**Kick-off: pneumatic linear slide module, 20 mm bore, 180 mm stroke**

We supply machine builders, who keep asking for a compact air-driven slide to shuttle grippers, fixtures or a second axis between two end positions. They bolt it into machines of their own, so it must take the tooling and spares that they already stock. We expect to sell 200 a year, as a middle-priced product.

**Performance**
- Payload 5 kg, centred, mounted horizontally, its centre of mass up to 50 mm above the tool face.
- Speed up to 1 m/s. Both ends must stop softly, and the damping must be adjustable in the machine.
- The table may sag no more than 0.1 mm under the payload, anywhere in the stroke.
- Filtered air, 2 to 8 bar; 5 to 60 °C; workshop dust and chips.

**Room**
- At most 410 mm long, 100 mm wide and 85 mm high, without hose fittings and shock absorbers. Nothing may travel outside that length.
- At most 4.5 kg, since it often rides on another axis.

**What it must fit**
- Tool plates: eight M5 screws in two rows 54 mm apart on a 20 mm pitch. Two 11 H7 seats, diagonally opposite and 40 by 54 mm apart, locate the plate, each with an M6 screw through it.
- Machine frames: drop-in nuts for size 6 slots, in two rows 22 mm apart.
- Hoses: two G1/8 ports (ISO 228) at one end, usable from either long side.
- Switches: drop-in cylinder switches for T-slots with a 5.2 mm opening.
- Shock absorbers and stop screws: M14 × 1.5, one of each per end. An absorber pushes with up to 700 N.

**Service**
- The guide must be greased without taking the unit out.

Processes and suppliers are open.

**Design reasoning**

### What the numbers ask for

A 20 mm piston gives π/4 × 20² × 0.6 = 188 N at 6 bar and 251 N at 8 bar. I allow 30% for friction, which leaves 132 N. With about 0.8 kg of carriage, 5.8 kg then reaches 1 m/s in 5.8 / (2 × 132) = 22 mm, so speed is not limited by thrust. Stopping is harder: 5.8 kg at 1 m/s carries 2.9 J.

### Getting the force out within 410 mm

| Layout | At the brief's limits | Verdict |
|---|---|---|
| Rod cylinder beside a guided table | 180 body + 180 rod travel + about 60 for piston and caps = 420 mm | too long |
| Closed tube, carriage held by magnets | The magnet ring needs the tube free all round, so guides and frame nuts need a second beam | two main pieces instead of one |
| Slotted barrel, piston tied to the table through the slot | One section holds bore, guide and mounting slots | chosen |

The table is 120 mm long, with a 7 mm strip at each end for absorbers to strike. With the stroke, that makes the barrel 314 mm. Two 18 mm caps and two 9 mm lug plates bring the unit to 368 mm.

### A guide held along its length

Two 10 mm shafts held only at their ends would be simplest. Four bushes at 12.3 N each, 85 mm apart on a 314 mm span, bend them 0.14 mm at mid-stroke, which breaks the 0.1 mm limit. So the shafts lie on ribs of the barrel, with five screws each from below, and the bushes are open underneath.

The worst bush load comes from one absorber stopping the table with no air behind the piston. Of the 700 N, about 603 N acts on the payload, 75.5 mm above the shafts. The absorber pushes back 16 mm above them. That gives (603 × 75.5 − 700 × 16) / 85 / 2 ≈ 200 N per bush, up on one pair and down on the other. The absorber also sits 18 mm off centre, which adds 700 × 18 / 85 / 2 = 74 N sideways. The bushes are rated at 372 N, but an open bush carries less toward its opening, so get its uplift rating, then test this case.

### Closing the slot behind a moving neck

The yoke's neck is 3 mm wide in a 3.6 mm slot. Two stainless bands close the slot.

- **Inner band**, 6 × 0.25 mm: air presses its bevelled edges onto the bore. Between the piston seals it dips 4.3 mm to pass under the yoke's roof.
- **Outer band**, 10 × 0.15 mm: it lies over two magnet strips and keeps chips out. It rises 4.8 mm over the coupler, and sprung wipers press it flat again.

Bending stress is E·t/2R: about 195 MPa at R125 for the inner band and 146 MPa at R100 for the outer. Both are low for hard 301 strip that bends at every stroke, whose fatigue strength is about 500 MPa.

### Piston and guide need not be parallel

Bore and shafts will never run exactly parallel, so the joint between them passes thrust only. The yoke's flat head sits in a cross groove of an acetal coupler, whose round ends sit in a recess under the table. The coupler can rise 0.8 mm, and the head slides sideways in the groove. Contact is 24 × 2.3 mm, or 4.6 MPa at 8 bar.

Thrust leaves the yoke 15.9 mm above the bore's axis. The resulting 4 N·m goes to the piston's two lands, 88 mm apart, as 45 N each.

### Stopping softly

Each piston end carries a 6 mm spear, which closes a lip seal over the last 17 mm. The trapped air leaves past a needle set from the side with a screwdriver. I estimate 0.7 J per cushion, with a peak near 15 bar on an 8 bar supply. I therefore take 16 bar as the barrel's design pressure, which is also the seals' rating.

The wall beside the bore is weakest 15° above its axis, where it is 4.3 mm thick. At 16 bar it bends there at 1.6 × 10 × 12.15 × (1 − sin 15°) / (4.3² / 6) ≈ 47 MPa. That is modest for 6063-T6, which yields at about 170 MPa; in fatigue, ±24 MPa stands against about ±35 MPa once hard anodised.

With the carriage, 0.7 J is 5 kg at 0.49 m/s; 0.5 kg at 1 m/s takes 0.65 J, so close to an estimate that it needs a test. Anything more goes to absorbers in the lug plates.

### Both hoses at one end

The port cap has two G1/8 ports on each long side, and the unused pair is plugged. The upper pair feeds the near chamber. The lower pair feeds a 4 mm passage through the barrel to the far cap. At 1 m/s the air in that passage moves at 314 / 12.6 = 25 m/s. There are no cables on the unit. Switches drop into the barrel's back flank and sense a magnet in each back bearing block.

### Making 200 a year

Only the barrel earns a tool. It needs just 63 m of section a year, but milling that section from solid, with its long bore and passages, would be worse. No plastic piece justifies a mould.

| Pieces | Material | Process and what it asks |
|---|---|---|
| Barrel | 6063-T6, hard anodised | Extruded with the slot shut. Slot and shaft seats are milled, then the bore is broached, since opening the slot lets the section move |
| Guide shafts | hardened shaft steel | Sawn from ground bar; skin drilled clear before tapping |
| Caps, lug plates, table, driver, blocks, end strips | 6061-T6, black anodised | Milled; tool access from few sides |
| Yoke | 6061-T6, anodised | Milled; pin holes reamed through both legs in line |
| Piston halves | acetal | Turned, then tongue and band ramp milled |
| Coupler, wipers, band shoe | acetal | Milled |
| Bands | stainless 301 | Sheared strip; inner edges ground |
| Table cover | 5052-H32 | Laser-cut |
| Needles; centring sleeves | brass; free-cutting steel | Turned |
| Bumpers | nitrile | Cut from sheet |
| Wiper springs | stainless 304 | Coiled |

Ball bushes, seals, magnets, plugs, nipples, pins and screws are bought.

### Putting it together

1. Glue in the magnet strips and screw down the shafts.
2. Lay shoe, inner band and piston halves into the upturned yoke and press in four pins. Slide piston and band into the bore together.
3. Add coupler, outer band and the fitted blocks.
4. Lower the table, with driver and wipers, over the coupler. Tighten the sixteen block screws while moving it. The front blocks stop against a shoulder and the back ones settle to their shaft. Add the end strips.
5. Push the caps on over the bands, draw the inner band taut by its tails and clamp each band under its own screw. Add the lug plates.

For service, grease goes in through flush nipples on both long sides. To change a band, remove the lug plates and caps.

### Check against the brief

| Target | Verdict |
|---|---|
| 20 mm bore, 180 mm stroke | Met: 300 mm between spigots less 120 mm over the bumpers |
| 5 kg, centre 50 mm up | To be tested: uplift on open bushes in absorber stops |
| 1 m/s | To be tested: thrust suffices, but the air path to the far end includes a 3.3 mm drilling |
| Soft stops at 5 kg and 1 m/s | Missed by the cushions alone (0.49 m/s); needs absorbers, which the unit lacks: add them or ask the buyer to fit them |
| Damping adjustable in place | Met for the cushions: both needles on one long side; absorbers must be adjustable too |
| 700 N on an absorber | Met: 38 MPa in the lug plate, which yields at about 240 MPa; about 1.3 kN on the worst M4 cap screw, against a proof load near 5 kN |
| 0.1 mm sag | To be tested; shafts supported throughout |
| 2 to 8 bar | Wall stress met; leakage and starting at 2 bar to be tested |
| 5 to 60 °C | Coupler keeps about 0.06 mm of play at 60 °C; seals to be tested |
| Dust and chips | To be tested |
| 410 × 100 × 85 mm | Met: 368 × 89 × 73.5 mm; the table's end strips stop level with the barrel's ends |
| 4.5 kg | Met by estimate: 3.7 kg, to be weighed |
| Tool, frame and absorber interfaces | Met: M5 rows 54 mm apart at 20 mm pitch, sleeves 40 × 54 mm apart over M6, size 6 slots 22 mm apart, two M14 × 1.5 per end |
| Hoses from either side | Met: all four ports lie 10 mm from the barrel, which gives 2 × (18 − 10 − 0.3) = 15.4 mm of flat face for a fitting's 14 mm collar. At 11.5 mm it would be only 12.4 mm, and fittings would have to seal in the thread. The needle's recess begins √(5.5² + 10²) − 3.65 = 7.76 mm from the axis of the upper front port, just outside the 7.7 mm that the face takes |
| Switches | Slot met; magnet signal to be tested |
| Greasing in place | Met: a nipple on each block's outer face |
| Middle price | Not costed; the extrusion die weighs on 63 m a year |

Also open before release:
- The outer band's screw bears on a 1.85 mm web, so it gets 0.4 N·m and no more; the web's stress must be worked out, or the web thickened.
- The cushion's peak leaves the seals little margin: measure it at 8 bar, and enlarge the cushion's volume if it passes 16 bar.
- A start with empty chambers has no air to slow the table, so the machine needs a soft-start valve; the buyer must be asked to fit one.
- There is no brake, so a slide mounted upright sinks without air. The brief asks only for horizontal mounting, and the manual must forbid upright mounting.

design.py (build123d, millimetres) builds the pieces and their assembly, and ends with product, the parts list, where each made piece names the folder of its shop programs. Its other words: bodies: what moves as one, the first standing still; joins: how the copies of a body hold; joints: a tree, each at 0 in the pose drawn; holds_by: the pair that keeps a setting, or hand, or load; stops: copies that meet at the end of a range; order: each copy with the way it comes from, and how far; show: about six seconds of the product at work; bends: pressed aside as the other moves; carries: the load of its use; yearly: how many are made in a year; spec: the ratings, loads, sizes and flows of such a product; drives: what moves each axis; tools: tool points with their payload. Part 1 of 2:

FILE: design.py
"""Pneumatic rodless linear slide: 20 mm bore, 180 mm stroke, table on two supported shafts."""
import math
from collections import namedtuple

from build123d import *


# x runs along the travel, y across it, z up from the mounting face. Long pieces keep these heights as their own.
STROKE = 180
BORE = 20
CARRIAGE_X = -24

# Tapped holes: major diameter, pitch, depth of thread, tap drill, depth drilled
Tapped = namedtuple("Tapped", "d pitch thread drill depth")
DRILL_TIP = math.tan(math.radians(20))  # point of a 140 degree drill, per mm of radius
LEAD, DEBURR = 0.3, 0.1  # lead-in at the mouth of a hole; the least that a mouth is broken
EDGE = 0.3  # broken edges
CORNER = 1.5  # chamfer along the top corners of caps, table and end strips
M4_CLEAR, M4_SINK = 4.5, 7.5
DOWEL_D, DOWEL_L = 4, 10
DOWEL_PRESS, DOWEL_SLIP, DOWEL_DRILL, DOWEL_PAST = 3.98, 4.03, 3.8, 0.7

# Barrel
BARREL_L, WIDTH = 314, 76
DECK_Z, DECK_W = 46, 28
AXIS_Z = 32
SLOT_W, SLOT_BREAK = 3.6, 0.2  # its edges in the bore are broken, so that no burr lifts the band
FLOOR_Z = 32.5  # of the two troughs that the blocks run in
WAIST_Z, WAIST_IN = 15, 0.7  # the flank steps in above the foot
RIB_W = 5.2  # under a shaft; a bush may turn 7 degrees before it touches
TSLOT_Y, TSLOT_OPEN, TSLOT_W, TSLOT_LIP, TSLOT_WALL, TSLOT_DEEP = 11, 6.2, 12, 1.8, 3.4, 6.1  # slot 6 of 20 mm profiles, for drop-in hammer nuts
SENSOR_Z, SENSOR_OPEN, SENSOR_W, SENSOR_LIP, SENSOR_DEEP = 26, 5.2, 6.5, 1.2, 4.4  # in the back flank: the T-slot of drop-in cylinder switches
VOID_Y, VOID_Z = (17, 26), (16.5, 29)
DUCT_Y, DUCT_Z, DUCT_D = 18.5, 12, 4  # passages along the barrel; the one at -y carries air
CAP_SCREWS = [(s * y, z) for y, z in ((13.2, 29.5), (24, 5)) for s in (-1, 1)]  # all four go into the barrel
CAP_TAP = Tapped(4, 0.7, 13, 3.3, 15)
BORE_LEAD = 0.6  # lets the seals in
STRIP_SIZE, STRIP_Y, STRIP_PLAY = 1.5, 4.05, 0.1  # magnet strips beside the slot

# Guide shafts
SHAFT_D, SHAFT_Y, SHAFT_Z = 10, 30, 45
SHAFT_IN_CAP, SHAFT_END_PLAY = 2, 0.5  # the caps seat on the barrel alone
SHAFT_L = BARREL_L + 2 * SHAFT_IN_CAP
SHAFT_CHAMFER = 0.5
SHAFT_SCREW_X = [65 * k for k in range(-2, 3)]  # from below
SHAFT_SCREW_CLEAR, SHAFT_SCREW_Z = 4.3, 15  # their heads lie below the switch slot
SHAFT_TAP = Tapped(4, 0.7, 6.2, 3.3, 7.4)
SKIN_D, SKIN_DEEP = 4.2, 1  # drilled clear through the hard skin, so that the tap cuts only the core

# Bands: hard strip with dressed edges, flat when free. Their bows travel with the carriage, and bend the outer one to 145 MPa, the inner one to 195
Bow = namedtuple("Bow", "near far radius lift")  # its corners from the carriage's middle, their radius, and how far it leaves the band's level
OUTER_W, OUTER_T, OUTER_BOW = 10, 0.15, Bow(16, 38, 100, 4.8)
OUTER_L = BARREL_L + 2 * 8  # ends inside the caps
INNER_W, INNER_T, INNER_BOW = 6, 0.25, Bow(12, 37, 125, -4.3)
INNER_TOP_W, INNER_EDGE = 4.4, 0.04  # ground bevels lie on the bore and run out to thin edges, which the seals close over
INNER_L, TAIL_W, TAIL_L, TAIL_TAPER = 366, 4, 10, 5  # the thin edges end inside the caps; a blunt, round tail stands out to draw the band taut by
OUTER_Z = DECK_Z - OUTER_T  # undersides
INNER_Z = AXIS_Z + 9.5
BAND_PLAY = 0.1  # beside the outer band in its seat, and under a band on its ramps

# Caps; u is measured outward from the face that lies on the barrel
CAP_T, CAP_H = 18, 51.5
CAP_FOOT_Z = 0.5  # caps and lug plates end above the mounting face, so that the barrel alone is bolted down on it
SPIGOT_D, SPIGOT_L, SPIGOT_LEAD = 19.9, 7, 0.6
GROOVE_D, GROOVE_W, GROOVE_U = 16.8, 2.65, -3.7  # squeezes an O-ring 16 x 2 by 20%
CUSHION_D, CUSHION_DEEP = 7.5, 22  # takes the spear
LIP_D, LIP_W, LIP_U = 10, 3.2, -3.9  # groove of the cushion seal
BLEED_D, BLEED_Y, BLEED_Z, BLEED_DEEP = 1.5, -3, 26, 11.5  # from the cushion to the needle
VENT_W, VENT_DEEP, VENT_TO = 2.5, 0.8, 10  # lets air past the seated bumper
SHAFT_SEAT_D = 10.5  # wide, so that the spigot alone centres the cap
SLIT_H, SLIT_PLAY, OUTER_SLIT_DEEP = 2.5, 0.2, 9  # each band lies in a slit of its own, under a set screw of its own
OUTER_SCREW_U, OUTER_SCREW_L, INNER_SCREW_U, INNER_SCREW_L = 4.5, 5, 13.5, 10
BAND_SCREW_D, BAND_SCREW_PITCH, BAND_SCREW_DRILL = 4, 0.7, 3.3  # tightened to 0.4 N m on the outer band, which lies on a thin web, and 1 N m on the inner
CAP_SINK_DEEP = 4.2
PORT_U, PORT_Z, PLUG_PROUD = 10, 34.5, 1  # the plugged ports in the front of the port cap; the needle's recess lies just outside a fitting's seal
SPARE_U, SPARE_Z = 10, 36  # the plugged port of the end cap
PORT_TAP = Tapped(9.728, 0.907, 8.5, 8.8, 10)  # G1/8, ISO 228
CROSS_D, CROSS_U, CROSS_Z = 4, 10, 35  # from the ports inward; those at the back lie on it, with 15 of flat face for a fitting's seal
CROSS_DEEP = WIDTH / 2 + 2
NEEDLE_U, NEEDLE_Z, MOUTH_D, MOUTH_DEEP = 4.5, 24.5, 7.3, 3.3
NEEDLE_BORE, NEEDLE_BORE_DEEP = 6.5, 11
KEEPER_D, KEEPER_L, KEEPER_Y, KEEPER_Z = 2, 10, 2 - WIDTH / 2, NEEDLE_Z + 2.6  # a spring pin across the recess keeps the needle in
RISER_U = 7.5  # upright drilling that joins port, needle and long passage
RISER_PLUG = Tapped(4, 0.7, 6.5, 3.3, 8)
RISER_DEEP = {-1: CROSS_Z - CAP_FOOT_Z + 2, 1: CAP_H - NEEDLE_Z + 2}  # by end
DUCT_DEEP = {-1: RISER_U, 1: CROSS_U}
DUCT_SEAL_D, DUCT_SEAL_DEEP = 7.4, 1.15  # for an O-ring 4 x 1.5
NEEDLE_TAP = Tapped(5, 0.5, 17.5, 4.5, 21.5)
SEAT_D, SEAT_DEEP = 3, 37  # the needle's seat, drilled on to the bleed hole
LUG_TAP = Tapped(4, 0.7, 8.6, 3.3, 10)
LUG_DOWEL_Y, LUG_DOWEL_Z, CAP_DOWEL_DEEP = 28, 23.5, 6

# Cushion needle
NEEDLE_SUNK = 4.5
NEEDLE_HEAD_D, NEEDLE_HEAD_L = 6.4, 5.5
NEEDLE_GROOVE_D, NEEDLE_GROOVE_AT, NEEDLE_GROOVE_W = 4.1, 2.2, 2  # for an O-ring 4 x 1.5
NEEDLE_NECK_D, NEEDLE_THREAD = 4.2, (7, 11.5)
NEEDLE_STEM_D, NEEDLE_CONE_AT, NEEDLE_TIP_D, NEEDLE_L = 3.4, 15.5, 2, 19.5
NEEDLE_SLOT_W, NEEDLE_SLOT_DEEP = 1, 1.2

# Lug plates
LUG_T, LUG_H, LUG_CORNER = 9, 69.5, 3
LUG_GAP, LUG_GAP_Z, LUG_GAP_R = 15, 40.5, 3.5
LUG_Y, LUG_Z = 18, 61
ABSORBER_TAP = Tapped(14, 1.5, LUG_T, 12.5, LUG_T)  # M14 x 1.5, for shock absorber and stop screw
LUG_SCREWS = [(s * y, z) for y, z in ((13, 44), (11, 5)) for s in (-1, 1)]
LUG_SINK_DEEP, LUG_DOWEL_DEEP = 4.4, 5

# Piston; x from its middle, z from its axis
PISTON_HALF = BARREL_L / 2 - SPIGOT_L - STROKE / 2  # to a bumper's face
PISTON_D, LAND_D, LAND_FROM = 19, 19.7, 38
CUP_ROOT_D, CUP_FROM, CUP_GROOVE_W, CUP_H, COLLAR_D = 14, 50, 4.5, 4, 17  # for a U-cup 20 x 14 x 4
SPEAR_D, SPEAR_NECK_D, SPEAR_END, SPEAR_TAPER, SPEAR_TIP_D = 6, 5.4, 81, 2, 4.8  # shuts the cushion over the last 17 of the stroke
BUMPER_D, BUMPER_BORE, BUMPER_T = 15, 5.2, 3  # 90 Shore A, stretched into the spear's neck
TONGUE_T, TONGUE_SHORT = 7.2, 0.2  # tips and shoulders stay clear, so the pins alone place each half
PIN_D, PIN_L, PIN_X = 5, 16, (7, 21)  # two hardened dowels through each half, on the piston's axis
PIN_PRESS, PIN_SLIP = 4.98, 5.03  # in the yoke's legs; in the tongues
YOKE_L, YOKE_R, YOKE_GAP, YOKE_ROOF, YOKE_TOP = 54, 9.4, 7.3, 7, 9
LEG_H, LEG_FILLET = 9.8, 1
NECK_W, HEAD_L, HEAD_W, HEAD_Z = 3, 26, 24, (14.5, 17)
SHOE_L, SHOE_W, SHOE_TOP, SHOE_NOSE, SHOE_PLAY = 42, 7, 8.6, 1, 0.05  # leads the inner band under the yoke's roof

# Table
TABLE_L, TABLE_W, TABLE_Z = 120, 89, (57.5, 70.5)
LAND_Z, LAND_SHORT = 56.5, 0.3  # the front blocks stop against a land underneath; it stays short of the back ones, which are set to their shaft
BLOCK_X, BLOCK_SCREW_PITCH = 42.5, (25, 18)
BLOCK_SINK, BLOCK_SINK_DEEP, M3_CLEAR = 6.5, 3.8, 3.4
GRID_X, GRID_Y = 20, 27
SLEEVES = [(s * GRID_X, s * GRID_Y) for s in (-1, 1)]
TOOL_HOLES = [(k * GRID_X, s * GRID_Y) for k in range(-2, 3) for s in (-1, 1) if k != s]
TOOL_TAP = Tapped(5, 0.8, 13, 4.2, 13)
SLEEVE_D, SLEEVE_OUT, SLEEVE_IN, SLEEVE_CLEAR, SLEEVE_CHAMFER = 11, 3, 4, 6.6, 0.5
SLEEVE_TOP_D = SLEEVE_D - 0.01  # 11 g6, for the 11 H7 seat of a tool plate
SLEEVE_FOOT_D, SLEEVE_FOOT_L = SLEEVE_D + 0.03, SLEEVE_IN - LEAD  # the press fit ends below the table's face
SLEEVE_TAP = Tapped(6, 1, 13, 5, 13)  # in the table under each sleeve
COVER_W, COVER_T, COVER_DEEP, COVER_PLAY = 18, 1.5, 1.9, 0.15  # a strip stuck into a groove; on its glue it still lies under the tooling face
END_T, END_Z = 7, (53, 70)
END_SCREW_Y, END_SCREW_Z, END_SINK, END_SINK_DEEP, M5_CLEAR = 30, 64, 9.2, 5, 5.5
END_TAP = Tapped(5, 0.8, 9.5, 4.2, 11.5)

# Bearing blocks; z from the shaft's axis
BLOCK_L, BLOCK_W, BLOCK_Z = 35, 29, (-10.5, TABLE_Z[0] - SHAFT_Z)
BUSH_D, BUSH_L, BUSH_OPEN = 19, 29, 80  # open linear ball bush LM10UU-OP
BUSH_GROOVE_D, BUSH_GROOVE_W, BUSH_GROOVE_SPAN = 18, 1.3, 22  # its two ring grooves
BUSH_SEAT_D, SHOULDER_D, BLOCK_OPEN = 19.01, 16, 11  # H7
BLOCK_TAP = Tapped(3, 0.5, 5.55, 2.5, 6.3)
LOCK_TAP = Tapped(3, 0.5, 6.5, 2.5, 8)
LOCK_L, LOCK_SHORT, DOG_D, DOG_L = 5, 0.1, 2, 1  # the screw's dog keys the bush both ways; its shoulder stays clear and doesn't squeeze it
FIXING_D, FIXING_DEEP = 2.3, 1.3  # the bush's hole for that dog
MAGNET_D, MAGNET_L, MAGNET_Y, MAGNET_Z, MAGNET_HOLE, MAGNET_DEEP = 4, 16, -11.2, -7.3, 4.1, 16.5  # in the back blocks, along the travel; 5 mT in the switch slot
NIPPLE_Z, NIPPLE_D, NIPPLE_H, NIPPLE_L, NIPPLE_SINK = 8, 6.5, 1.5, 4, 6.7
NIPPLE_TAP = Tapped(4, 0.7, 6.6, 3.3, 12)

# Driver, coupler and wipers
DRIVER_W, DRIVER_Z = 29, (47, LAND_Z)
DRIVER_SCREW_X, DRIVER_DOWEL_X, DRIVER_HEAD_Z, DRIVER_DOWEL_DEEP, TABLE_DOWEL_DEEP = 34, 42.5, 62, 5, 5.5
DRIVER_TAP = Tapped(4, 0.7, 9.5, 3.3, 9.5)
CHANNEL_W, CHANNEL_Z, CHANNEL_HIGH_Z, CHANNEL_HIGH_L = 11, 49.5, 52, 56  # the outer band's way
RECESS_D, RECESS_Z, RECESS_LEAD = 40, 54.3, 0.5
COUPLER_D, COUPLER_W, COUPLER_Z, COUPLER_PLAY = 39.8, 26, (46.7, 53.5), 0.1  # still floats at 60 C
WIPER_X, WIPER_L, WIPER_W, WIPER_R, WIPER_H, WIPER_LEAD = 53, 10, 9.4, 3, 9.3, 0.6
EAR_W, EAR_T, EAR_DROP, WIPER_PLAY = 13, 1.5, 0.8, 0.15
SPRING_D, SPRING_WIRE, SPRING_COILS, SPRING_FREE, SPRING_L, SPRING_HOLE = 4.2, 0.5, 5, 10, 7, 4.6
SPRING_HOLE_DEEP = DECK_Z + WIPER_H - LAND_Z + SPRING_L

BLOCKS = [(sx * BLOCK_X, sy * SHAFT_Y) for sx in (-1, 1) for sy in (-1, 1)]
BLOCK_HOLES = [(sx * BLOCK_SCREW_PITCH[0] / 2, sy * BLOCK_SCREW_PITCH[1] / 2) for sx in (-1, 1) for sy in (-1, 1)]
BLOCK_SCREWS = [(x + dx, y + dy) for x, y in BLOCKS for dx, dy in BLOCK_HOLES]
DOWN = (Align.CENTER, Align.CENTER, Align.MAX)
UP = (Align.CENTER, Align.CENTER, Align.MIN)


def facing(at, way):
    """A place whose z points along way: out of the mouth of a hole, or up a screw."""
    return Plane(origin=at, z_dir=way).location


def mouths(points, way):
    return Locations(*[facing(p, way) for p in points])


def turned(profile, axis=Axis.Z):
    """A solid of revolution from (radius, place along the axis)."""
    with BuildPart() as body:
        with BuildSketch(Plane.XZ):
            Polygon(*(profile if axis == Axis.Z else [(x, r) for r, x in profile]), align=None)
        revolve(axis=axis)
    return body.part


def hole(*steps, lead=0.0, point=False):
    """A hole down from each current location, in steps of (diameter, depth), with a lead-in and a drill's point if asked for."""
    r = steps[0][0] / 2
    profile, level = [(0, 0), (r + lead, 0)], -lead
    for d, depth in steps:
        profile += [(d / 2, level)] * bool(level) + [(d / 2, -depth)]
        level = -depth
    add(turned(profile + [(0, level - point * steps[-1][0] / 2 * DRILL_TIP)]), mode=Mode.SUBTRACT)


def tapped(t, lead=LEAD):
    blind = t.depth > t.thread
    hole((t.d, t.thread), *[(t.drill, t.depth)] * blind, lead=lead, point=blind)


def dowel_hole(d, depth):
    hole((d, depth), (DOWEL_DRILL, depth + DOWEL_PAST), lead=LEAD, point=True)


def both_sides(half):
    """The whole of an outline that is symmetric about its second axis."""
    return half + [(-p[0], *p[1:]) for p in reversed(half)]


def rounded(corners):
    """A face through corners (a, b) or (a, b, radius)."""
    with BuildSketch() as face:
        Polygon(*[c[:2] for c in corners], align=None)
        for r in sorted({c[2] for c in corners if len(c) == 3}):
            fillet([v for v in face.vertices() if any(c[2:] == (r,) and math.dist(c[:2], (v.X, v.Y)) < 1e-6 for c in corners)], r)
    return face.sketch


def topped(width, low, high, corner):
    """Outline of a plate with its two top corners chamfered."""
    return both_sides([(width / 2, low), (width / 2, high - corner), (width / 2 - corner, high)])


def break_ends(part, axis, size=EDGE):
    """Chamfers the outlines of the two outermost faces along axis."""
    faces = part.faces().filter_by(axis).sort_by(axis)
    chamfer(faces[0].outer_wire().edges() + faces[-1].outer_wire().edges(), size)


def bow(start, end, middle, level, b):
    """Corners of a band's line, which leaves its level round the carriage."""
    return [(start, level), (middle - b.far, level), (middle - b.near, level + b.lift),
            (middle + b.near, level + b.lift), (middle + b.far, level), (end, level)]


def slot_lip():
    """The height at which the slot's flanks end and their broken edges begin."""
    return AXIS_Z + math.sqrt(BORE ** 2 - SLOT_W ** 2) / 2 + SLOT_BREAK


def barrel_section(seat_stock=0.0, bore_stock=0.0, slotted=True):
    """The barrel's section. It is extruded with stock in the shaft seats and the bore, and with the slot shut."""
    flank, deck = WIDTH / 2 - WAIST_IN, DECK_W / 2
    slot = [(TSLOT_OPEN / 2, 0, 0.4), (TSLOT_OPEN / 2, TSLOT_LIP, 0.4), (TSLOT_W / 2, TSLOT_LIP, 0.4), (TSLOT_W / 2, TSLOT_WALL, 1),
            (TSLOT_W / 2 + TSLOT_WALL - TSLOT_DEEP, TSLOT_DEEP, 1)]
    rib = [(5, 32, 2), (3.4, 37, 6), (RIB_W / 2, SHAFT_Z - 3.5)]
    half = [*[(TSLOT_Y - y, z, r) for y, z, r in slot], *[(TSLOT_Y + y, z, r) for y, z, r in reversed(slot)],
            (WIDTH / 2, 0, 0.8), (WIDTH / 2, WAIST_Z), (flank, WAIST_Z + WAIST_IN / 2), (flank, 31.2, 1.4),
            *[(SHAFT_Y + p[0], *p[1:]) for p in rib], *[(SHAFT_Y - p[0], *p[1:]) for p in rib[:0:-1]], (SHAFT_Y - rib[0][0], FLOOR_Z, 2),
            (deck + 1.3, FLOOR_Z, 2), (deck - 0.8, 37, 4), (deck - 0.8, 42.2, 0.6), (deck, 43, 0.6), (deck, DECK_Z, 1.2)]
    with BuildSketch() as section:
        add(rounded(both_sides(half)))
        with Locations((0, AXIS_Z)):
            Circle(BORE / 2 - bore_stock, mode=Mode.SUBTRACT)
        if slotted:
            Polygon(*both_sides([(SLOT_W / 2 + 1, slot_lip() - 1), (SLOT_W / 2, slot_lip()), (SLOT_W / 2, DECK_Z)]), align=None, mode=Mode.SUBTRACT)
        with Locations((0, OUTER_Z)):
            Rectangle(OUTER_W + 2 * BAND_PLAY, OUTER_T, align=(Align.CENTER, Align.MIN), mode=Mode.SUBTRACT)
        with Locations((flank, SENSOR_Z)):
            Rectangle(SENSOR_DEEP / 2, SENSOR_OPEN, align=(Align.MAX, Align.CENTER), mode=Mode.SUBTRACT)
        with Locations((flank - SENSOR_LIP, SENSOR_Z)):
            RectangleRounded(SENSOR_DEEP - SENSOR_LIP, SENSOR_W, 0.4, align=(Align.MAX, Align.CENTER), mode=Mode.SUBTRACT)
        for s in (-1, 1):
            with Locations((s * STRIP_Y, OUTER_Z)):
                Rectangle(STRIP_SIZE + STRIP_PLAY, STRIP_SIZE + STRIP_PLAY, align=(Align.CENTER, Align.MAX), mode=Mode.SUBTRACT)
            with Locations((s * SHAFT_Y, SHAFT_Z + seat_stock)):
                Circle(SHAFT_D / 2, mode=Mode.SUBTRACT)
            with Locations((s * DUCT_Y, DUCT_Z)):
                Circle(DUCT_D / 2, mode=Mode.SUBTRACT)
            with Locations((s * sum(VOID_Y) / 2, sum(VOID_Z) / 2)):
                RectangleRounded(VOID_Y[1] - VOID_Y[0], VOID_Z[1] - VOID_Z[0], 1, mode=Mode.SUBTRACT)
    return section.sketch


def make_barrel():
    with BuildPart() as barrel:
        extrude(Plane.YZ * barrel_section(), BARREL_L / 2, both=True)
        with mouths([(x, s * SHAFT_Y, 0) for x in SHAFT_SCREW_X for s in (-1, 1)], (0, 0, -1)):
            hole((M4_SINK, SHAFT_SCREW_Z), (SHAFT_SCREW_CLEAR, SHAFT_Z), lead=LEAD)
        for end in (-1, 1):
            with mouths([(end * BARREL_L / 2, y, z) for y, z in CAP_SCREWS], (end, 0, 0)):
                tapped(CAP_TAP, lead=DEBURR)
            with mouths([(end * BARREL_L / 2, 0, AXIS_Z)], (end, 0, 0)):
                Cone(BORE / 2 - 1, BORE / 2 + BORE_LEAD, 1 + BORE_LEAD, align=DOWN, mode=Mode.SUBTRACT)
    return barrel.part


def make_guide_shaft():
    with BuildPart() as shaft:
        Cylinder(SHAFT_D / 2, SHAFT_L, rotation=(0, 90, 0))
        chamfer(shaft.edges().filter_by(GeomType.CIRCLE), SHAFT_CHAMFER)
        with mouths([(x, 0, -SHAFT_D / 2) for x in SHAFT_SCREW_X], (0, 0, -1)):
            tapped(SHAFT_TAP, lead=0)
            hole((SKIN_D, SKIN_DEEP), point=True)
    return shaft.part


def groove_root():
    """The bottom of a spigot's groove: it is flat under the inner band, so the O-ring is squeezed alike all round."""
    with BuildSketch() as root:
        Circle(GROOVE_D / 2)
        with Locations((0, INNER_Z - AXIS_Z - (BORE - GROOVE_D) / 2)):
            Rectangle(BORE, BORE, align=(Align.CENTER, Align.MIN), mode=Mode.SUBTRACT)
    return root.sketch


def slit(band_width, floor):
    """A band lies on the flat floor of its slit."""
    with BuildSketch() as outline:
        with Locations((0, floor + SLIT_H / 2)):
            SlotCenterToCenter(band_width + 2 * SLIT_PLAY, SLIT_H)
    return outline.sketch


def port():
    """Its floor is flat, so that the passage's drill starts true on it."""
    hole((PORT_TAP.d, PORT_TAP.thread), (PORT_TAP.drill, PORT_TAP.depth), lead=LEAD)


def cap_body(end):
    """What both caps share; end is 1 at +x and -1 at -x. The face that lies on the barrel is x = 0."""
    inward, outward, root = (-end, 0, 0), (end, 0, 0), groove_root()
    with BuildPart() as cap:
        with BuildSketch(Plane.YZ):
            Polygon(*topped(WIDTH, CAP_FOOT_Z, CAP_H, CORNER), align=None)
        extrude(amount=CAP_T, dir=outward)
        break_ends(cap, Axis.X)
        # spigot with its O-ring groove, and a flat that the inner band lies on
        with BuildSketch(Plane.XY.offset(AXIS_Z)):
            r = SPIGOT_D / 2
            Polygon(*[(end * u, y) for u, y in ((0, 0), (0, r), (SPIGOT_LEAD - SPIGOT_L, r), (-SPIGOT_L, r - SPIGOT_LEAD), (-SPIGOT_L, 0))], align=None)
        revolve(axis=Axis((0, 0, AXIS_Z), (1, 0, 0)))
        with BuildSketch(Plane.YZ.offset(end * GROOVE_U)):
            with Locations((0, AXIS_Z)):
                Circle(BORE)
                add(root, mode=Mode.SUBTRACT)
        extrude(amount=GROOVE_W / 2, both=True, mode=Mode.SUBTRACT)
        # slits of the bands, and their set screws
        extrude(Plane.YZ * slit(INNER_W, INNER_Z), CAP_T, both=True, mode=Mode.SUBTRACT)
        extrude(Plane.YZ * slit(OUTER_W, OUTER_Z), OUTER_SLIT_DEEP, dir=outward, mode=Mode.SUBTRACT)
        chamfer([e for e in cap.edges(Select.LAST) if abs(e.center().X) < 1e-6], LEAD)
        for u, floor in ((OUTER_SCREW_U, OUTER_Z), (INNER_SCREW_U, INNER_Z)):
            with mouths([(end * u, 0, CAP_H)], (0, 0, 1)):
                hole((BAND_SCREW_D, CAP_H - floor - SLIT_H / 2), lead=DEBURR)
        # air cushion
        with mouths([(-end * SPIGOT_L, 0, AXIS_Z)], inward):
            hole((CUSHION_D, CUSHION_DEEP), lead=LEAD, point=True)
        with mouths([(end * LIP_U, 0, AXIS_Z)], inward):
            Cylinder(LIP_D / 2, LIP_W, mode=Mode.SUBTRACT)
        with mouths([(-end * SPIGOT_L, BLEED_Y, BLEED_Z)], inward):
            hole((BLEED_D, BLEED_DEEP), point=True)
        with BuildSketch(Plane.YZ.offset(-end * SPIGOT_L)):
            with Locations((VENT_TO / 2, AXIS_Z)):
                SlotCenterToCenter(VENT_TO, VENT_W)
        extrude(amount=VENT_DEEP, dir=outward, mode=Mode.SUBTRACT)
        with mouths([(end * NEEDLE_U, -WIDTH / 2, NEEDLE_Z)], (0, -1, 0)):
            hole((MOUTH_D, MOUTH_DEEP))
            tapped(NEEDLE_TAP, lead=0)
            hole((SEAT_D, SEAT_DEEP), point=True)
        with mouths([(end * NEEDLE_U, MOUTH_DEEP - WIDTH / 2, NEEDLE_Z)], (0, -1, 0)):  # the O-ring is squeezed only past the pin's hole
            hole((NEEDLE_BORE, NEEDLE_BORE_DEEP - MOUTH_DEEP), lead=(MOUTH_D - NEEDLE_BORE) / 2)
        with mouths([(0, KEEPER_Y, KEEPER_Z)], inward):
            hole((KEEPER_D, CAP_T))
        # the end of the long air passage
        with mouths([(0, -DUCT_Y, DUCT_Z)], inward):
            hole((DUCT_SEAL_D, DUCT_SEAL_DEEP), (DUCT_D, DUCT_DEEP[end]), point=True)
        # fastening
        with mouths([(0, s * SHAFT_Y, SHAFT_Z) for s in (-1, 1)], inward):
            hole((SHAFT_SEAT_D, SHAFT_IN_CAP + SHAFT_END_PLAY), lead=LEAD)
        with mouths([(end * CAP_T, y, z) for y, z in CAP_SCREWS], outward):
            hole((M4_SINK, CAP_SINK_DEEP), (M4_CLEAR, CAP_T))
        with mouths([(end * CAP_T, y, z) for y, z in LUG_SCREWS], outward):
            tapped(LUG_TAP)
        with mouths([(end * CAP_T, s * LUG_DOWEL_Y, LUG_DOWEL_Z) for s in (-1, 1)], outward):
            dowel_hole(DOWEL_PRESS, CAP_DOWEL_DEEP)
    return cap.part


def make_port_cap():
    """Takes both hoses, from either side: the upper ports feed this end, the lower ones the long passage."""
    with BuildPart() as cap:
        add(cap_body(1))
        with mouths([(PORT_U, -WIDTH / 2, z) for z in (PORT_Z, DUCT_Z)], (0, -1, 0)):
            port()
        with mouths([(CROSS_U, WIDTH / 2, z) for z in (CROSS_Z, DUCT_Z)], (0, 1, 0)):  # the ports at the back
            port()
            hole((CROSS_D, WIDTH))
        with mouths([(RISER_U, -DUCT_Y, CAP_H)], (0, 0, 1)):
            tapped(RISER_PLUG._replace(depth=RISER_DEEP[1]))
    return cap.part


def make_end_cap():
    """Fed through the long passage; its own port is plugged."""
    with BuildPart() as cap:
        add(cap_body(-1))
        with mouths([(-SPARE_U, -WIDTH / 2, SPARE_Z)], (0, -1, 0)):
            port()
        with mouths([(-CROSS_U, -WIDTH / 2, CROSS_Z)], (0, -1, 0)):
            hole((CROSS_D, CROSS_DEEP), point=True)
        with mouths([(-RISER_U, -DUCT_Y, CAP_FOOT_Z)], (0, 0, -1)):  # drilled from below
            tapped(RISER_PLUG._replace(depth=RISER_DEEP[-1]))
    return cap.part


def lug_outline():
    w, gap = WIDTH / 2, LUG_GAP / 2
    return rounded(both_sides([(w, CAP_FOOT_Z), (w, LUG_H - LUG_CORNER), (w - LUG_CORNER, LUG_H), (gap + LUG_CORNER, LUG_H), (gap, LUG_H - LUG_CORNER), (gap, LUG_GAP_Z, LUG_GAP_R)]))


def make_lug_plate():
    with BuildPart() as plate:
        extrude(Plane.YZ * lug_outline(), LUG_T, dir=(1, 0, 0))
        break_ends(plate, Axis.X)
        with mouths([(LUG_T, s * LUG_Y, LUG_Z) for s in (-1, 1)], (1, 0, 0)):
            tapped(ABSORBER_TAP, lead=0)
        with mouths([(LUG_T, y, z) for y, z in LUG_SCREWS], (1, 0, 0)):
            hole((M4_SINK, LUG_SINK_DEEP), (M4_CLEAR, LUG_T))
        with mouths([(0, s * LUG_DOWEL_Y, LUG_DOWEL_Z) for s in (-1, 1)], (-1, 0, 0)):
            dowel_hole(DOWEL_SLIP, LUG_DOWEL_DEEP)
    return plate.part


def band(length, half_section, underside, b):
    thickness = half_section[-1][1]
    with BuildPart() as strip:
        with BuildLine(Plane.XZ) as line:
            FilletPolyline(*bow(-length / 2, length / 2, CARRIAGE_X, underside + thickness / 2, b), radius=b.radius)
        with BuildSketch(Plane.YZ.offset(-length / 2)):
            Polygon(*both_sides([(y, underside + z) for y, z in half_section]), align=None)
        sweep(path=line.wire())
    return strip.part


def inner_band_plan():
    """The inner band from above, with a tail at each end."""
    root = INNER_L / 2 - TAIL_L
    side = [(root - TAIL_TAPER, INNER_W / 2), (root, TAIL_W / 2)]
    with BuildSketch() as plan:
        Polygon(*both_sides([*[(x, -y) for x, y in side], *side[::-1]]), align=None)
        SlotOverall(INNER_L, TAIL_W)
    return plan.sketch


def make_inner_band():
    with BuildPart() as strip:
        add(band(INNER_L, [(INNER_W / 2, 0), (INNER_W / 2, INNER_EDGE), (INNER_TOP_W / 2, INNER_T)], INNER_Z, INNER_BOW))
        extrude(inner_band_plan(), DECK_Z, dir=(0, 0, 1), mode=Mode.INTERSECT)
    return strip.part


def make_outer_band():
    return band(OUTER_L, [(OUTER_W / 2, 0), (OUTER_W / 2, OUTER_T)], OUTER_Z, OUTER_BOW)


def make_cushion_needle():
    head, groove, neck, thread, stem = (d / 2 for d in (NEEDLE_HEAD_D, NEEDLE_GROOVE_D, NEEDLE_NECK_D, NEEDLE_TAP.d, NEEDLE_STEM_D))
    groove_to, (start, stop) = NEEDLE_GROOVE_AT + NEEDLE_GROOVE_W, NEEDLE_THREAD
    with BuildPart() as needle:
        add(turned([(r, -z) for r, z in (
            (0, 0), (head - EDGE, 0), (head, EDGE), (head, NEEDLE_GROOVE_AT), (groove, NEEDLE_GROOVE_AT), (groove, groove_to), (head, groove_to),
            (head, NEEDLE_HEAD_L), (neck, NEEDLE_HEAD_L), (neck, start), (thread, start), (thread, stop + stem - thread), (stem, stop),
            (stem, NEEDLE_CONE_AT), (NEEDLE_TIP_D / 2, NEEDLE_L), (0, NEEDLE_L))]))
        Box(2 * NEEDLE_HEAD_D, NEEDLE_SLOT_W, NEEDLE_SLOT_DEEP, align=DOWN, mode=Mode.SUBTRACT)
    return needle.part


def piston_ramp():
    """The line that the inner band slides on, from the tongue out to the cup seal."""
    return bow(0, CUP_FROM + 2, 0, INNER_Z - AXIS_Z - BAND_PLAY, INNER_BOW)[2:]


def make_piston_half():
    body, land, root, collar, neck, spear = (d / 2 for d in (PISTON_D, LAND_D, CUP_ROOT_D, COLLAR_D, SPEAR_NECK_D, SPEAR_D))
    cup_to, face = CUP_FROM + CUP_GROOVE_W, PISTON_HALF - BUMPER_T
    with BuildPart() as half:
        add(turned([(0, TONGUE_SHORT), (body, TONGUE_SHORT), (body, LAND_FROM - 1), (land, LAND_FROM), (land, CUP_FROM), (root, CUP_FROM), (root, cup_to),
                    (collar, cup_to), (collar, face - 0.5), (collar - 0.5, face), (neck, face), (neck, PISTON_HALF), (spear, PISTON_HALF),
                    (spear, SPEAR_END - SPEAR_TAPER), (SPEAR_TIP_D / 2, SPEAR_END), (0, SPEAR_END)], Axis.X))
        ramp = piston_ramp()
        with BuildSketch(Plane.XZ):
            with BuildLine():
                FilletPolyline(*ramp, radius=INNER_BOW.radius)
                Polyline(ramp[-1], (ramp[-1][0], BORE), (ramp[0][0], BORE), ramp[0])
            make_face()
        extrude(amount=BORE, both=True, mode=Mode.SUBTRACT)
        with Locations(*[(0, s * (TONGUE_T + BORE) / 2, 0) for s in (-1, 1)]):  # leaves the tongue, which lies between the yoke's legs
            Box(YOKE_L + 2 * TONGUE_SHORT, BORE, BORE, mode=Mode.SUBTRACT)
        with mouths([(x, TONGUE_T / 2, 0) for x in PIN_X], (0, 1, 0)):
            hole((PIN_SLIP, TONGUE_T), lead=LEAD)
    return half.part


def make_bumper():
    with BuildPart() as bumper:
        Cylinder(BUMPER_D / 2, BUMPER_T, align=UP)
        Hole(BUMPER_BORE / 2)
    return bumper.part


def yoke_section():
    with BuildSketch() as section:
        Circle(YOKE_R)
        with Locations((0, YOKE_TOP)):
            Rectangle(PIN_L, YOKE_TOP + LEG_H / 2, align=(Align.CENTER, Align.MAX), mode=Mode.INTERSECT)
        Rectangle(NECK_W, HEAD_Z[0], align=(Align.CENTER, Align.MIN))
        with Locations((0, sum(HEAD_Z) / 2)):
            Rectangle(HEAD_W, HEAD_Z[1] - HEAD_Z[0])
        with Locations((0, YOKE_ROOF)):
            Rectangle(YOKE_GAP, BORE, align=(Align.CENTER, Align.MAX), mode=Mode.SUBTRACT)
    return section.sketch


def make_yoke():
    """Its long legs spread the pins; roof, neck and head are short, and let the bands by."""
    side = both_sides([(YOKE_L / 2, -LEG_H), (YOKE_L / 2, LEG_H / 2), (HEAD_L / 2, LEG_H / 2, LEG_FILLET), (HEAD_L / 2, HEAD_Z[1])])
    with BuildPart() as yoke:
        extrude(Plane.YZ * yoke_section(), YOKE_L / 2, both=True)
        extrude(Plane.XZ * rounded(side), HEAD_W, both=True, mode=Mode.INTERSECT)
        with mouths([(s * x, PIN_L / 2, 0) for s in (-1, 1) for x in PIN_X], (0, 1, 0)):
            hole((PIN_PRESS, PIN_L), lead=LEAD)
    return yoke.part


def shoe_outline():
    """From the side: the sole has the curve of the band's dip, and runs out in round noses."""
    sole = bow(0, 0, 0, INNER_Z - AXIS_Z + INNER_T + SHOE_PLAY, INNER_BOW)[1:-1]
    with BuildSketch() as outline:
        with BuildLine():
            FilletPolyline(*sole, radius=INNER_BOW.radius)
            Line(sole[-1], sole[0])
        make_face()
        with Locations((0, SHOE_TOP)):
            Rectangle(SHOE_L, BORE, align=(Align.CENTER, Align.MAX), mode=Mode.INTERSECT)
        fillet([v for v in outline.vertices() if abs(abs(v.X) - SHOE_L / 2) < 1e-6 and v.Y < SHOE_TOP - 1e-6], SHOE_NOSE)
    return outline.sketch


def make_band_shoe():
    with BuildPart() as shoe:
        extrude(Plane.XZ * shoe_outline(), SHOE_W / 2, both=True)
        with Locations((0, 0, YOKE_ROOF)):  # the yoke's roof lies in this notch and takes the shoe along
            Box(HEAD_L + 2 * BAND_PLAY, BORE, BORE, align=UP, mode=Mode.SUBTRACT)
    return shoe.part


def coupler_ramp():
    """The line that the outer band slides on."""
    return bow(0, 0, 0, OUTER_Z - BAND_PLAY, OUTER_BOW)[1:-1]


def coupler_outline():
    with BuildSketch() as outline:
        Circle(COUPLER_D / 2)
        Rectangle(2 * COUPLER_D, COUPLER_W, mode=Mode.INTERSECT)
    return outline.sketch


def make_coupler():
    with BuildPart() as coupler:
        extrude(Plane.XY.offset(COUPLER_Z[0]) * coupler_outline(), COUPLER_Z[1] - COUPLER_Z[0])
        chamfer(coupler.edges().group_by(Axis.Z)[-1], RECESS_LEAD)
        with Locations((0, 0, AXIS_Z + HEAD_Z[1])):  # the yoke's head floats sideways in this groove
            Box(HEAD_L + COUPLER_PLAY, 2 * COUPLER_W, 10, align=DOWN, mode=Mode.SUBTRACT)
        ramp = coupler_ramp()
        with BuildSketch(Plane.XZ):
            with BuildLine():
                FilletPolyline(*ramp, radius=OUTER_BOW.radius)
                Polyline(ramp[-1], (OUTER_BOW.far, LAND_Z), (-OUTER_BOW.far, LAND_Z), ramp[0])
            make_face()
        extrude(amount=CHANNEL_W / 2, both=True, mode=Mode.SUBTRACT)
    return coupler.part


def make_driver():
    low, high = DRIVER_Z
    wipers = [(s * WIPER_X, 0) for s in (-1, 1)]
    with BuildPart() as driver:
        with Locations((0, 0, low)):
            Box(TABLE_L, DRIVER_W, high - low, align=UP)
        break_ends(driver, Axis.Z)
        with mouths([(0, 0, low)], (0, 0, -1)):
            hole((RECESS_D, RECESS_Z - low), lead=RECESS_LEAD)
        for length, roof in ((2 * WIPER_X, CHANNEL_Z), (CHANNEL_HIGH_L, CHANNEL_HIGH_Z)):
            with BuildSketch(Plane.XY.offset(low)):
                SlotOverall(length, CHANNEL_W)
            extrude(amount=roof - low, mode=Mode.SUBTRACT)
        for width, floor in ((WIPER_W, low), (EAR_W, DECK_Z + WIPER_H - EAR_T - EAR_DROP)):
            with BuildSketch(Plane.XY.offset(high)):
                with Locations(*wipers):
                    RectangleRounded(WIPER_L + 2 * WIPER_PLAY, width + 2 * WIPER_PLAY, WIPER_R)
            extrude(amount=floor - high, mode=Mode.SUBTRACT)
        with mouths([(s * DRIVER_SCREW_X, 0, high) for s in (-1, 1)], (0, 0, 1)):
            tapped(DRIVER_TAP)
        with mouths([(s * DRIVER_DOWEL_X, 0, high) for s in (-1, 1)], (0, 0, 1)):
            dowel_hole(DOWEL_PRESS, DRIVER_DOWEL_DEEP)
    return driver.part


def make_wiper():
    with BuildPart() as wiper:
        with BuildSketch():
            RectangleRounded(WIPER_L, WIPER_W, WIPER_R)
        extrude(amount=WIPER_H)
        chamfer(wiper.edges().group_by(Axis.Z)[0], WIPER_LEAD)
        with BuildSketch(Plane.XY.offset(WIPER_H)):  # ears keep it in the driver
            RectangleRounded(WIPER_L, EAR_W, WIPER_R)
        extrude(amount=-EAR_T)
        with mouths([(0, 0, WIPER_H)], (0, 0, 1)):
            hole((SPRING_HOLE, SPRING_HOLE_DEEP), lead=LEAD)
    return wiper.part


def make_wiper_spring():
    with BuildPart() as spring:
        Cylinder(SPRING_D / 2, SPRING_L, align=UP)
        Hole(SPRING_D / 2 - SPRING_WIRE)
    return spring.part


def make_table():
    low, high = TABLE_Z
    land = SHAFT_Y - BLOCK_W / 2
    with BuildPart() as table:
        with BuildSketch(Plane.YZ):
            Polygon(*both_sides([(land, LAND_Z), (land, low), (TABLE_W / 2 - EDGE, low), (TABLE_W / 2, low + EDGE), (TABLE_W / 2, high - CORNER),
                                 (TABLE_W / 2 - CORNER, high), (COVER_W / 2, high), (COVER_W / 2, high - COVER_DEEP)]), align=None)
            with Locations((land, low)):
                Rectangle(2 * LAND_SHORT, BLOCK_W, align=(Align.CENTER, Align.MAX), mode=Mode.SUBTRACT)
        extrude(amount=TABLE_L / 2, both=True)
        with mouths([(x, y, high) for x, y in BLOCK_SCREWS], (0, 0, 1)):
            hole((BLOCK_SINK, BLOCK_SINK_DEEP), (M3_CLEAR, high - low), lead=LEAD)
        with mouths([(x, y, high) for x, y in TOOL_HOLES], (0, 0, 1)):
            tapped(TOOL_TAP, lead=DEBURR)
        with mouths([(x, y, high) for x, y in SLEEVES], (0, 0, 1)):
            hole((SLEEVE_D, SLEEVE_IN), lead=LEAD)
            tapped(SLEEVE_TAP, lead=0)
        with mouths([(s * DRIVER_SCREW_X, 0, high) for s in (-1, 1)], (0, 0, 1)):  # under the cover
            hole((M4_SINK, high - DRIVER_HEAD_Z), (M4_CLEAR, high - LAND_Z))
        with mouths([(s * DRIVER_DOWEL_X, 0, LAND_Z) for s in (-1, 1)], (0, 0, -1)):
            dowel_hole(DOWEL_SLIP, TABLE_DOWEL_DEEP)
        for end in (-1, 1):
            with mouths([(end * TABLE_L / 2, s * END_SCREW_Y, END_SCREW_Z) for s in (-1, 1)], (end, 0, 0)):
                tapped(END_TAP)
    return table.part


def cover_outline():
    with BuildSketch() as outline:
        RectangleRounded(TABLE_L - 2 * COVER_PLAY, COVER_W - 2 * COVER_PLAY, EDGE)
    return outline.sketch


def make_table_cover():
    with BuildPart() as cover:
        extrude(cover_outline(), COVER_T)
    return cover.part


def make_end_strip():
    with BuildPart() as strip:
        with BuildSketch(Plane.YZ):
            Polygon(*topped(TABLE_W, *END_Z, CORNER), align=None)
        extrude(amount=END_T, dir=(1, 0, 0))
        break_ends(strip, Axis.X)
        with mouths([(END_T, s * END_SCREW_Y, END_SCREW_Z) for s in (-1, 1)], (1, 0, 0)):
            hole((END_SINK, END_SINK_DEEP), (M5_CLEAR, END_T), lead=LEAD)
    return strip.part


def make_bearing_block():
    """Its outer side is -y; the bush goes in from -x."""
    low, high = BLOCK_Z
    with BuildPart() as block:
        with Locations((0, 0, low)):
            Box(BLOCK_L, BLOCK_W, high - low, align=UP)
        break_ends(block, Axis.X)
        with mouths([(-BLOCK_L / 2, 0, 0)], (-1, 0, 0)):
            hole((BUSH_SEAT_D, (BLOCK_L + BUSH_L) / 2), (SHOULDER_D, BLOCK_L), lead=LEAD)
        Box(BLOCK_L, BLOCK_OPEN, -low, align=DOWN, mode=Mode.SUBTRACT)  # the shaft's rib passes here
        with mouths([(x, y, high) for x, y in BLOCK_HOLES], (0, 0, 1)):
            tapped(BLOCK_TAP)
        with mouths([(0, -BLOCK_W / 2, 0)], (0, -1, 0)):
            tapped(LOCK_TAP, lead=DEBURR)
        with mouths([(0, -BLOCK_W / 2, NIPPLE_Z)], (0, -1, 0)):
            hole((NIPPLE_SINK, NIPPLE_H))
            tapped(NIPPLE_TAP, lead=0)
        with mouths([(BLOCK_L / 2, MAGNET_Y, MAGNET_Z)], (1, 0, 0)):
            hole((MAGNET_HOLE, MAGNET_DEEP), lead=DEBURR, point=True)
    return block.part


def make_centring_sleeve():
    with BuildPart() as sleeve:
        Cylinder(SLEEVE_TOP_D / 2, SLEEVE_IN + SLEEVE_OUT, align=UP)
        Cylinder(SLEEVE_FOOT_D / 2, SLEEVE_FOOT_L, align=UP)
        break_ends(sleeve, Axis.Z, SLEEVE_CHAMFER)
        with mouths([(0, 0, SLEEVE_IN + SLEEVE_OUT)], (0, 0, 1)):
            hole((SLEEVE_CLEAR, SLEEVE_IN + SLEEVE_OUT), lead=LEAD)
    return sleeve.part


# Bought parts
def socket(across, depth, top):
    with BuildSketch(Plane.XY.offset(top)) as hexagon:
        RegularPolygon(across / 2, 6, major_radius=False)
    extrude(hexagon.sketch, -depth, mode=Mode.SUBTRACT)


def make_cap_screw(d, length):
    """ISO 4762."""
    head, key = {3: (5.5, 2.5), 4: (7, 3), 5: (8.5, 4)}[d]
    with BuildPart() as screw:
        Cylinder(d / 2, length, align=DOWN)
        chamfer(screw.edges().group_by(Axis.Z)[0], 0.12 * d)
        Cylinder(head / 2, d, align=UP)
        chamfer(screw.edges().group_by(Axis.Z)[-1], 0.1 * d)
        socket(key, 0.55 * d, d)
    return screw.part


def make_set_screw(d, length):
    """ISO 4026."""
    with BuildPart() as screw:
        Cylinder(d / 2, length, align=DOWN)
        chamfer(screw.edges().group_by(Axis.Z)[0], 0.12 * d)
        socket(d / 2, 0.39 * length, 0)
    return screw.part


def make_dog_screw():
    """ISO 4028."""
    with BuildPart() as screw:
        add(make_set_screw(LOCK_TAP.d, LOCK_L - DOG_L))
        with Locations((0, 0, -LOCK_L)):
            Cylinder(DOG_D / 2, DOG_L, align=UP)
    return screw.part


def make_spring_pin():
    """ISO 8752, as it sits in its hole."""
    wall, slot = 0.4, 0.24
    with BuildPart() as pin:
        Cylinder(KEEPER_D / 2, KEEPER_L, align=DOWN)
        chamfer(pin.edges().filter_by(GeomType.CIRCLE), 0.45, wall / 2)
        Hole(KEEPER_D / 2 - wall)
        Box(slot, KEEPER_D, KEEPER_L, align=(Align.CENTER, Align.MAX, Align.MAX), mode=Mode.SUBTRACT)
    return pin.part


def make_pin(d, length, lead):
    with BuildPart() as pin:
        Cylinder(d / 2, length, align=UP)
        chamfer(pin.edges().filter_by(GeomType.CIRCLE), lead)
    return pin.part


def make_o_ring(bore, cord):
    with BuildPart() as ring:
        Torus((bore + cord) / 2, cord / 2)
    return ring.part


PLUG_L, PLUG_COLLAR, PLUG_COLLAR_T, PLUG_KEY, PLUG_RING_T = 8, 14, 3, 5, 1.5  # DIN 908 and DIN 906, 1/8 inch


def make_port_plug():
    r, undercut = PORT_TAP.d / 2, 1.5 * PORT_TAP.pitch
    with BuildPart() as plug:
        add(turned([(0, -PLUG_L), (r - 0.6, -PLUG_L), (r, 0.6 - PLUG_L), (r, -undercut), (r - 0.7, -undercut), (r - 0.7, 0),
                    (PLUG_COLLAR / 2, 0), (PLUG_COLLAR / 2, PLUG_COLLAR_T), (0, PLUG_COLLAR_T)]))
        fillet(plug.edges().group_by(Axis.Z)[-1], 1)
        socket(PLUG_KEY, 5, PLUG_COLLAR_T)
    return plug.part


def make_plug_ring():
    with BuildPart() as ring:
        Cylinder(PLUG_COLLAR / 2 - 0.25, PLUG_RING_T, align=UP)
        Hole(5)
    return ring.part


def make_flush_plug():
    with BuildPart() as plug:
        Cylinder(PORT_TAP.d / 2, PLUG_L, align=DOWN)
        chamfer(plug.edges().filter_by(GeomType.CIRCLE), 0.5)
        socket(PLUG_KEY, 4, 0)
    return plug.part


def make_grease_nipple():
    """Flush funnel nipple, with a hexagon to drive it and a ball at the bottom of the funnel."""
    with BuildPart() as nipple:
        add(turned([(0.6, -NIPPLE_L), (1.5, -NIPPLE_L), (NIPPLE_TAP.d / 2, 0.5 - NIPPLE_L), (NIPPLE_TAP.d / 2, 0), (NIPPLE_D / 2, 0),
                    (NIPPLE_D / 2, NIPPLE_H), (2, NIPPLE_H), (0.6, 0.3)]))
        socket(2.5, 1.4, NIPPLE_H)
        with Locations((0, 0, -0.4)):
            Sphere(0.8)
    return nipple.part


def make_ball_bush():
    """Along x, open downward, with a grease hole that faces the nipple and a fixing hole for the screw."""
    wedge = BUSH_D * math.tan(math.radians(BUSH_OPEN / 2))
    with BuildPart() as bush:
        Cylinder(BUSH_D / 2, BUSH_L, rotation=(0, 90, 0))
        chamfer(bush.edges().filter_by(GeomType.CIRCLE), 0.4)
        for end in (-1, 1):
            with mouths([(end * BUSH_L / 2, 0, 0)], (end, 0, 0)):
                hole((0.8 * BUSH_D, 0.6), (SHAFT_D + 0.04, BUSH_L / 2))  # the end seals lie inside the sleeve
            with BuildSketch(Plane.YZ.offset(end * BUSH_GROOVE_SPAN / 2)):
                Circle(BUSH_D)
                Circle(BUSH_GROOVE_D / 2, mode=Mode.SUBTRACT)
            extrude(amount=-end * BUSH_GROOVE_W, mode=Mode.SUBTRACT)
        with BuildSketch(Plane.YZ):
            Polygon((0, 0), (-wedge, -BUSH_D), (wedge, -BUSH_D), align=None)
        extrude(amount=BUSH_L, both=True, mode=Mode.SUBTRACT)
        grease = (0, -math.sqrt(BUSH_D ** 2 / 4 - NIPPLE_Z ** 2), NIPPLE_Z)
        with mouths([grease], grease):
            hole((2, BUSH_D / 2))
        with mouths([(0, -BUSH_D / 2, 0)], (0, -1, 0)):
            hole((FIXING_D, FIXING_DEEP))
    return bush.part


def make_cup_seal():
    """U-cup, heel on z = 0; its lips are squeezed 14% by the bore and 29% by the inner band."""
    r, R, h = CUP_ROOT_D / 2, BORE / 2, CUP_H
    return turned([(r + 0.2, 0), (R - 0.5, 0), (R - 0.4, 0.4 * h), (R + 0.25, 0.85 * h), (R - 0.6, h), ((r + R) / 2 + 0.3, h / 2),
                   ((r + R) / 2 - 0.3, h / 2), (r + 0.6, h), (r - 0.25, 0.85 * h), (r, 0.4 * h)])


def make_cushion_seal():
    """Its lip leans toward the piston: it holds the cushion's air and lets supply air by."""
    r, R, h = SPEAR_D / 2, LIP_D / 2, 1.5
    return turned([(r + 0.5, -h), (R + 0.15, -h), (R + 0.15, h), (R - 0.6, h), (R - 0.9, 0), (r + 0.3, h), (r - 0.15, h - 0.4), (r + 0.3, -0.3)])


def make_magnet_strip():
    with BuildPart() as strip:
        Box(BARREL_L - 1, STRIP_SIZE, STRIP_SIZE, align=DOWN)
    return strip.part


ENDS = (-1, 1)
TURNED = {1: Rot(0, 0, 0), -1: Rot(0, 0, 180)}
CARRIAGE = Pos(CARRIAGE_X, 0, 0)
PISTON = Pos(CARRIAGE_X, 0, AXIS_Z)
BLOCK_PLACES = [CARRIAGE * Pos(x, y, SHAFT_Z) * TURNED[1 if y < 0 else -1] for x, y in BLOCKS]


def at_cap(end, u, y, z):
    return (end * (BARREL_L / 2 + u), y, z)

if __name__ == "__main__":
    shaft, lug_plate, needle, keeper = make_guide_shaft(), make_lug_plate(), make_cushion_needle(), make_spring_pin()
    piston_half, bumper, wiper, spring = make_piston_half(), make_bumper(), make_wiper(), make_wiper_spring()
    end_strip, block, sleeve, bush, nipple = make_end_strip(), make_bearing_block(), make_centring_sleeve(), make_ball_bush(), make_grease_nipple()
    m3x14, m4x12, m4x25, m4x30, m5x10 = (make_cap_screw(*size) for size in ((3, 14), (4, 12), (4, 25), (4, 30), (5, 10)))
    short_set, long_set, dog_screw = make_set_screw(BAND_SCREW_D, OUTER_SCREW_L), make_set_screw(BAND_SCREW_D, INNER_SCREW_L), make_dog_screw()
    dowel, piston_pin, magnet = make_pin(DOWEL_D, DOWEL_L, 0.4), make_pin(PIN_D, PIN_L, 0.4), make_pin(MAGNET_D, MAGNET_L, 0.2)
    big_ring, small_ring = make_o_ring(16, 2), make_o_ring(4, 1.5)
    cup_seal, cushion_seal, flush_plug, magnet_strip = make_cup_seal(), make_cushion_seal(), make_flush_plug(), make_magnet_strip()
    X, Y, Z, SIDE = (1, 0, 0), (0, 1, 0), (0, 0, 1), (0, -1, 0)
    assembly = Compound(children=[
        make_barrel(),  # Barrel-1
        *[Pos(0, s * STRIP_Y, OUTER_Z - STRIP_PLAY) * magnet_strip for s in ENDS],  # Magnet strip
        *[Pos(0, s * SHAFT_Y, SHAFT_Z) * shaft for s in ENDS],  # Guide shaft
        *[facing((x, s * SHAFT_Y, SHAFT_SCREW_Z), (0, 0, -1)) * m4x30 for s in ENDS for x in SHAFT_SCREW_X],  # Shaft screw
        make_inner_band(),  # Inner band-1
        make_outer_band(),  # Outer band-1
        Pos(-BARREL_L / 2, 0, 0) * make_end_cap(),  # End cap-1
        Pos(BARREL_L / 2, 0, 0) * make_port_cap(),  # Port cap-1
        *[facing(at_cap(e, CAP_T - CAP_SINK_DEEP, y, z), (e, 0, 0)) * m4x25 for e in ENDS for y, z in CAP_SCREWS],  # Cap screw
        *[facing(at_cap(e, GROOVE_U, 0, AXIS_Z), X) * big_ring for e in ENDS],  # Spigot O-ring
        *[facing(at_cap(e, DUCT_SEAL_DEEP / 2, -DUCT_Y, DUCT_Z), X) * small_ring for e in ENDS],  # Passage O-ring
        *[facing(at_cap(e, LIP_U, 0, AXIS_Z), (-e, 0, 0)) * cushion_seal for e in ENDS],  # Cushion seal
        *[facing(at_cap(e, NEEDLE_U, NEEDLE_SUNK - WIDTH / 2, NEEDLE_Z), SIDE) * needle for e in ENDS],  # Cushion needle
        *[facing(at_cap(e, NEEDLE_U, NEEDLE_SUNK + NEEDLE_GROOVE_AT + NEEDLE_GROOVE_W / 2 - WIDTH / 2, NEEDLE_Z), Y) * small_ring for e in ENDS],  # Needle O-ring
        *[Pos(at_cap(e, 0.2, KEEPER_Y, KEEPER_Z)) * Rot(0, -90 * e, 0) * keeper for e in ENDS],  # Needle pin
        facing(at_cap(-1, SPARE_U, -WIDTH / 2, SPARE_Z), SIDE) * make_plug_ring(),  # Plug ring-1
        facing(at_cap(-1, SPARE_U, -WIDTH / 2 - PLUG_RING_T, SPARE_Z), SIDE) * make_port_plug(),  # Port plug-1
        *[facing(at_cap(1, PORT_U, -WIDTH / 2 - PLUG_PROUD, z), SIDE) * flush_plug for z in (PORT_Z, DUCT_Z)],  # Flush plug
        *[facing(at_cap(e, RISER_U, -DUCT_Y, z), (0, 0, e)) * short_set for e, z in ((-1, CAP_FOOT_Z + 0.2), (1, CAP_H - 0.2))],  # Drilling plug
        *[Pos(at_cap(e, OUTER_SCREW_U, 0, OUTER_Z + OUTER_T + OUTER_SCREW_L)) * short_set for e in ENDS],  # Outer band screw
        *[Pos(at_cap(e, INNER_SCREW_U, 0, INNER_Z + INNER_T + INNER_SCREW_L)) * long_set for e in ENDS],  # Inner band screw
        *[facing(at_cap(e, CAP_T - CAP_DOWEL_DEEP + 0.5, s * LUG_DOWEL_Y, LUG_DOWEL_Z), (e, 0, 0)) * dowel for e in ENDS for s in ENDS],  # Lug dowel
        *[Pos(at_cap(e, CAP_T, 0, 0)) * TURNED[e] * lug_plate for e in ENDS],  # Lug plate
        *[facing(at_cap(e, CAP_T + LUG_T - LUG_SINK_DEEP, y, z), (e, 0, 0)) * m4x12 for e in ENDS for y, z in LUG_SCREWS],  # Lug screw
        PISTON * make_yoke(),  # Yoke-1
        PISTON * make_band_shoe(),  # Band shoe-1
        *[PISTON * TURNED[e] * piston_half for e in ENDS],  # Piston half
        *[PISTON * facing((e * x, -PIN_L / 2, 0), Y) * piston_pin for e in ENDS for x in PIN_X],  # Piston pin
        *[PISTON * facing((e * CUP_FROM, 0, 0), (e, 0, 0)) * cup_seal for e in ENDS],  # Cup seal
        *[PISTON * facing((e * (PISTON_HALF - BUMPER_T), 0, 0), (e, 0, 0)) * bumper for e in ENDS],  # Bumper
        CARRIAGE * make_coupler(),  # Coupler-1
        CARRIAGE * make_driver(),  # Driver-1
        *[CARRIAGE * Pos(e * WIPER_X, 0, DECK_Z) * wiper for e in ENDS],  # Wiper
        *[CARRIAGE * Pos(e * WIPER_X, 0, LAND_Z - SPRING_L) * spring for e in ENDS],  # Wiper spring
        *[CARRIAGE * Pos(e * DRIVER_DOWEL_X, 0, LAND_Z - DRIVER_DOWEL_DEEP) * dowel for e in ENDS],  # Driver dowel
        *[CARRIAGE * Pos(e * DRIVER_SCREW_X, 0, DRIVER_HEAD_Z) * m4x12 for e in ENDS],  # Driver screw
        CARRIAGE * make_table(),  # Table-1
        CARRIAGE * Pos(0, 0, TABLE_Z[1] - COVER_DEEP) * make_table_cover(),  # Table cover-1
        *[CARRIAGE * Pos(x, y, TABLE_Z[1] - SLEEVE_IN) * sleeve for x, y in SLEEVES],  # Centring sleeve
        *[place * block for place in BLOCK_PLACES],  # Bearing block
        *[place * bush for place in BLOCK_PLACES],  # Ball bush
        *[place * facing((0, DOG_L - LOCK_L - LOCK_SHORT - BUSH_D / 2, 0), SIDE) * dog_screw for place in BLOCK_PLACES],  # Bush screw
        *[place * facing((BLOCK_L / 2 - MAGNET_DEEP, MAGNET_Y, MAGNET_Z), X) * magnet for place in BLOCK_PLACES[1::2]],  # Rod magnet
        *[place * facing((0, NIPPLE_H - BLOCK_W / 2, NIPPLE_Z), SIDE) * nipple for place in BLOCK_PLACES],  # Grease nipple
        *[CARRIAGE * Pos(x, y, TABLE_Z[1] - BLOCK_SINK_DEEP) * m3x14 for x, y in BLOCK_SCREWS],  # Block screw
        *[CARRIAGE * Pos(e * TABLE_L / 2, 0, 0) * TURNED[e] * end_strip for e in ENDS],  # End strip
        *[CARRIAGE * facing((e * (TABLE_L / 2 + END_T - END_SINK_DEEP), s * END_SCREW_Y, END_SCREW_Z), (e, 0, 0)) * m5x10 for e in ENDS for s in ENDS],  # Strip screw
    ])


def copies(name, last, first=1):
    return [f"{name}-{k}" for k in range(first, last + 1)]


def put(names, way=None, travel=30):
    step = {"put": [names] if isinstance(names, str) else names}
    return step | {"from": list(way), "travel": travel} if way else step


def made(folder, material, finish, **more):
    return {"folder": folder, "material": material, "finish": finish, **more}


def male(d, pitch, start, stop):
    return [{"male": True, "d": d, "pitch": pitch, "from": [0, 0, start], "to": [0, 0, stop]}]


def cap_steps(k, end, name, plugs):
    """A cap is fitted out on the bench, pushed on over the band ends, and closed by its lug plate."""
    out, four = (end, 0, 0), (4 * k, 4 * k - 3)
    return [
        {"group": f"needle {k}", "steps": [put(f"Cushion needle-{k}"), put(f"Needle O-ring-{k}", (0, -1, 0))]},
        {"group": name, "steps": [
            put(f"{name}-1"), put([f"Spigot O-ring-{k}", f"Cushion seal-{k}", f"Passage O-ring-{k}"], (-end, 0, 0)),
            put(f"@needle {k}", (0, -1, 0)), put(f"Needle pin-{k}", (-end, 0, 0)), *[put(p, (0, -1, 0)) for p in plugs], put(f"Drilling plug-{k}", (0, 0, end)),
            put(copies("Lug dowel", 2 * k, 2 * k - 1), out)]},
        put(f"@{name}", out, 50), put(copies("Cap screw", *four), out, 45),
        put([f"Inner band screw-{k}", f"Outer band screw-{k}"], (0, 0, 1)),
        put(f"Lug plate-{k}", out), put(copies("Lug screw", *four), out)]
